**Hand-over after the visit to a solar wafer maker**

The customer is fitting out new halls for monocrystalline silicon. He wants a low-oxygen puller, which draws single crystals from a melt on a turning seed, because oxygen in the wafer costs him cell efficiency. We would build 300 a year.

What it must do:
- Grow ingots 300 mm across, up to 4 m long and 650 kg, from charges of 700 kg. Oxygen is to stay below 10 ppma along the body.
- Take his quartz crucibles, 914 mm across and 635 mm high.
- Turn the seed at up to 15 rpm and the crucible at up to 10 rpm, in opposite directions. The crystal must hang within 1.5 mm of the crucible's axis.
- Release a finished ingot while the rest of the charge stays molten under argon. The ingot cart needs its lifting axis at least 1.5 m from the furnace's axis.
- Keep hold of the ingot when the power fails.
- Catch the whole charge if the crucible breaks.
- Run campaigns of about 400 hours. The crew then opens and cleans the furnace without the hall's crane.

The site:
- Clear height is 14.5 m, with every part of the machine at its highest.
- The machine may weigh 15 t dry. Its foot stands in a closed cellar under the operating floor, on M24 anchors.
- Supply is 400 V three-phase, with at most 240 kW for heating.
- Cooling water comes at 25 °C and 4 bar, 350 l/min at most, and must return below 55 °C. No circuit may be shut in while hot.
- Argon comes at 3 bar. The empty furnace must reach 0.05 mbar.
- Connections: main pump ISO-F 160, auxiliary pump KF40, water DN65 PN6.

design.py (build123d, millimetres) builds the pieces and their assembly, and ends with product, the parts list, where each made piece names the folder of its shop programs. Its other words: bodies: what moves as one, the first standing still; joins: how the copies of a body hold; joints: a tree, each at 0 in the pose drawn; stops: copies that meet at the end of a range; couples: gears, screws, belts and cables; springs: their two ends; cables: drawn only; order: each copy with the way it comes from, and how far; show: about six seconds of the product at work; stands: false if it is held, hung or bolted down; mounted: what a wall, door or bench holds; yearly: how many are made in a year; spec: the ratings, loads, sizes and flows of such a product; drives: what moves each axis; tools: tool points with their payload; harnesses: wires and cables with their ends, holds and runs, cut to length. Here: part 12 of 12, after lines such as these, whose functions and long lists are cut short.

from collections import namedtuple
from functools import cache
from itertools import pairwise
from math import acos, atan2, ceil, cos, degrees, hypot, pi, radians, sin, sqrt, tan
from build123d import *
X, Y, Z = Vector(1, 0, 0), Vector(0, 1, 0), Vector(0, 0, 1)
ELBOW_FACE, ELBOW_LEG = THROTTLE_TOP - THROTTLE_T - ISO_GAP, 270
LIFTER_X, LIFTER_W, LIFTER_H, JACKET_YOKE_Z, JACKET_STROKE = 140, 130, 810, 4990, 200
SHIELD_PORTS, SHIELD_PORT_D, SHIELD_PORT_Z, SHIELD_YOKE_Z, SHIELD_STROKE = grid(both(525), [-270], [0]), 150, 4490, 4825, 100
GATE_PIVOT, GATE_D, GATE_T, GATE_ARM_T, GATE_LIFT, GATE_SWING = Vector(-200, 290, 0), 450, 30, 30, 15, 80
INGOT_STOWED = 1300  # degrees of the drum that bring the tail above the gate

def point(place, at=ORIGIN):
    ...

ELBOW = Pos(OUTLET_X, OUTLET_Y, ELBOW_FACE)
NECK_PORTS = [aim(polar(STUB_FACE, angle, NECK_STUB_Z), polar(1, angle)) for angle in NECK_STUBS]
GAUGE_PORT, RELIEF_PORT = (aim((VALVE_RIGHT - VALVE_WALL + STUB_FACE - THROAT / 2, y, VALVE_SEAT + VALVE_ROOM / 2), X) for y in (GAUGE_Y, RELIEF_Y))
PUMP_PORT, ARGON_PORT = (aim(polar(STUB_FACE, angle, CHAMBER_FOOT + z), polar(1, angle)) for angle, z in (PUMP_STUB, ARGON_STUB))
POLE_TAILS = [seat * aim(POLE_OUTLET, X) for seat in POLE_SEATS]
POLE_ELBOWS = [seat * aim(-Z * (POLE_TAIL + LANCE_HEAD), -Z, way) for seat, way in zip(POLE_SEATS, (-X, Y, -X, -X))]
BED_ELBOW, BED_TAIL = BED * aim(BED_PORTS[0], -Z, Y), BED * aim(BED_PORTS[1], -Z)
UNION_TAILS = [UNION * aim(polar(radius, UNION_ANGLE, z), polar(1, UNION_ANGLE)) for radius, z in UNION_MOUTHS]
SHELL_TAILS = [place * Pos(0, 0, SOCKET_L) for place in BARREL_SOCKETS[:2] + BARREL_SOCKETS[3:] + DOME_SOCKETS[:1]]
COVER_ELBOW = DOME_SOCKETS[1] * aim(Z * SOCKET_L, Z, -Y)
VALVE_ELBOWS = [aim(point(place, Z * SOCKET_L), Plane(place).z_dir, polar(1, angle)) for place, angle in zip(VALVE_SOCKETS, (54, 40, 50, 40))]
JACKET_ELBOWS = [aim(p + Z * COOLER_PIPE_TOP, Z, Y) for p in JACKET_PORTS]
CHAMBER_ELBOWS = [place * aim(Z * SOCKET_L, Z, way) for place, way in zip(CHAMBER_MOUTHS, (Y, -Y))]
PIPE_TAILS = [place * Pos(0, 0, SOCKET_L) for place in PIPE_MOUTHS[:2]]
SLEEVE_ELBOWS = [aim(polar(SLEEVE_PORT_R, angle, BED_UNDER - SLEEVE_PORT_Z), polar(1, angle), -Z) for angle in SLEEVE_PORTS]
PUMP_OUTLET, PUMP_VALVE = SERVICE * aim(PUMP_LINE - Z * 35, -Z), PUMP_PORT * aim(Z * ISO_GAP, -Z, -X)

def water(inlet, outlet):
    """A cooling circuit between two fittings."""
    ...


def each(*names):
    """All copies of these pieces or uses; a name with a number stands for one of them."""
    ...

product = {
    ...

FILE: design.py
    "show": [{"move": {"crucible lift": 410, "winch": -80}, "seconds": 0.6},
             {"move": {"crucible lift": 430, "crucible turn": -180, "seed turn": 360, "winch": 300}, "seconds": 1.6, "steady": True},
             {"move": {"crucible lift": 0, "winch": INGOT_STOWED, "jacket lift": JACKET_STROKE}, "seconds": 0.8},
             {"move": {"gate swing": -GATE_SWING, "shield lift": SHIELD_STROKE}, "seconds": 0.4},
             {"move": {"gate lift": -GATE_LIFT}, "seconds": 0.2},
             {"move": {"chamber lift": 780}, "seconds": 0.7},
             {"move": {"chamber swing": -100, "barrel lift": 900}, "seconds": 1.2},
             {"move": {"winch": -900, "hook swing": -90}, "seconds": 1.3}],
    "spec": {"grams": 13000000,
             "size": [None, None, 12010], "volts": 400, "watts": 210000, "mbar": 0.03, "rpm": 20, "meets": ["argon", "SiO vapour"],
             "bar": 1, "loads": [{"in": "Main liner-1", "bar": 1}],  # the air's pressure on the evacuated vessel
             "hot": {"Side heater-1": 1700, "Bottom heater-1": 1600},
             "flows": [water(BED_TAIL, BED_ELBOW), water(POLE_ELBOWS[0], POLE_TAILS[0]), water(*UNION_TAILS), *map(water, SHELL_TAILS[::2], [*SHELL_TAILS[1::2], COVER_ELBOW]),
                       *map(water, VALVE_ELBOWS[::2], VALVE_ELBOWS[1::2]), water(*JACKET_ELBOWS), water(*CHAMBER_ELBOWS), water(*PIPE_TAILS), water(*SLEEVE_ELBOWS),
                       {"of": "argon", "bar": 1, "in": point(NECK_PORTS[2], Z * -20), "out": point(ELBOW, (0, ELBOW_LEG - 20, -ELBOW_LEG)), "bore": 20}],
             "mates": [["Exhaust elbow-1", "ISO-F160 flange", point(ELBOW, (0, ELBOW_LEG, -ELBOW_LEG)), Y],
                       ["Pump stub-1", "KF40 flange", point(PUMP_PORT), Plane(PUMP_PORT).z_dir],
                       ["Pump stub-2", "KF40 flange", point(PUMP_OUTLET), -Z],
                       [*each("Argon stub"), "KF25 flange", point(ARGON_PORT), Plane(ARGON_PORT).z_dir],
                       [*each("Gauge stub"), "KF25 flange", point(GAUGE_PORT), X]],
             "vacuum": each("Base plate", "Lower liner", "Main liner", "Inner dome", "Chamber tube", "Chamber lid", "Drum case", "Sheave tower", "Cross pipe")},
}
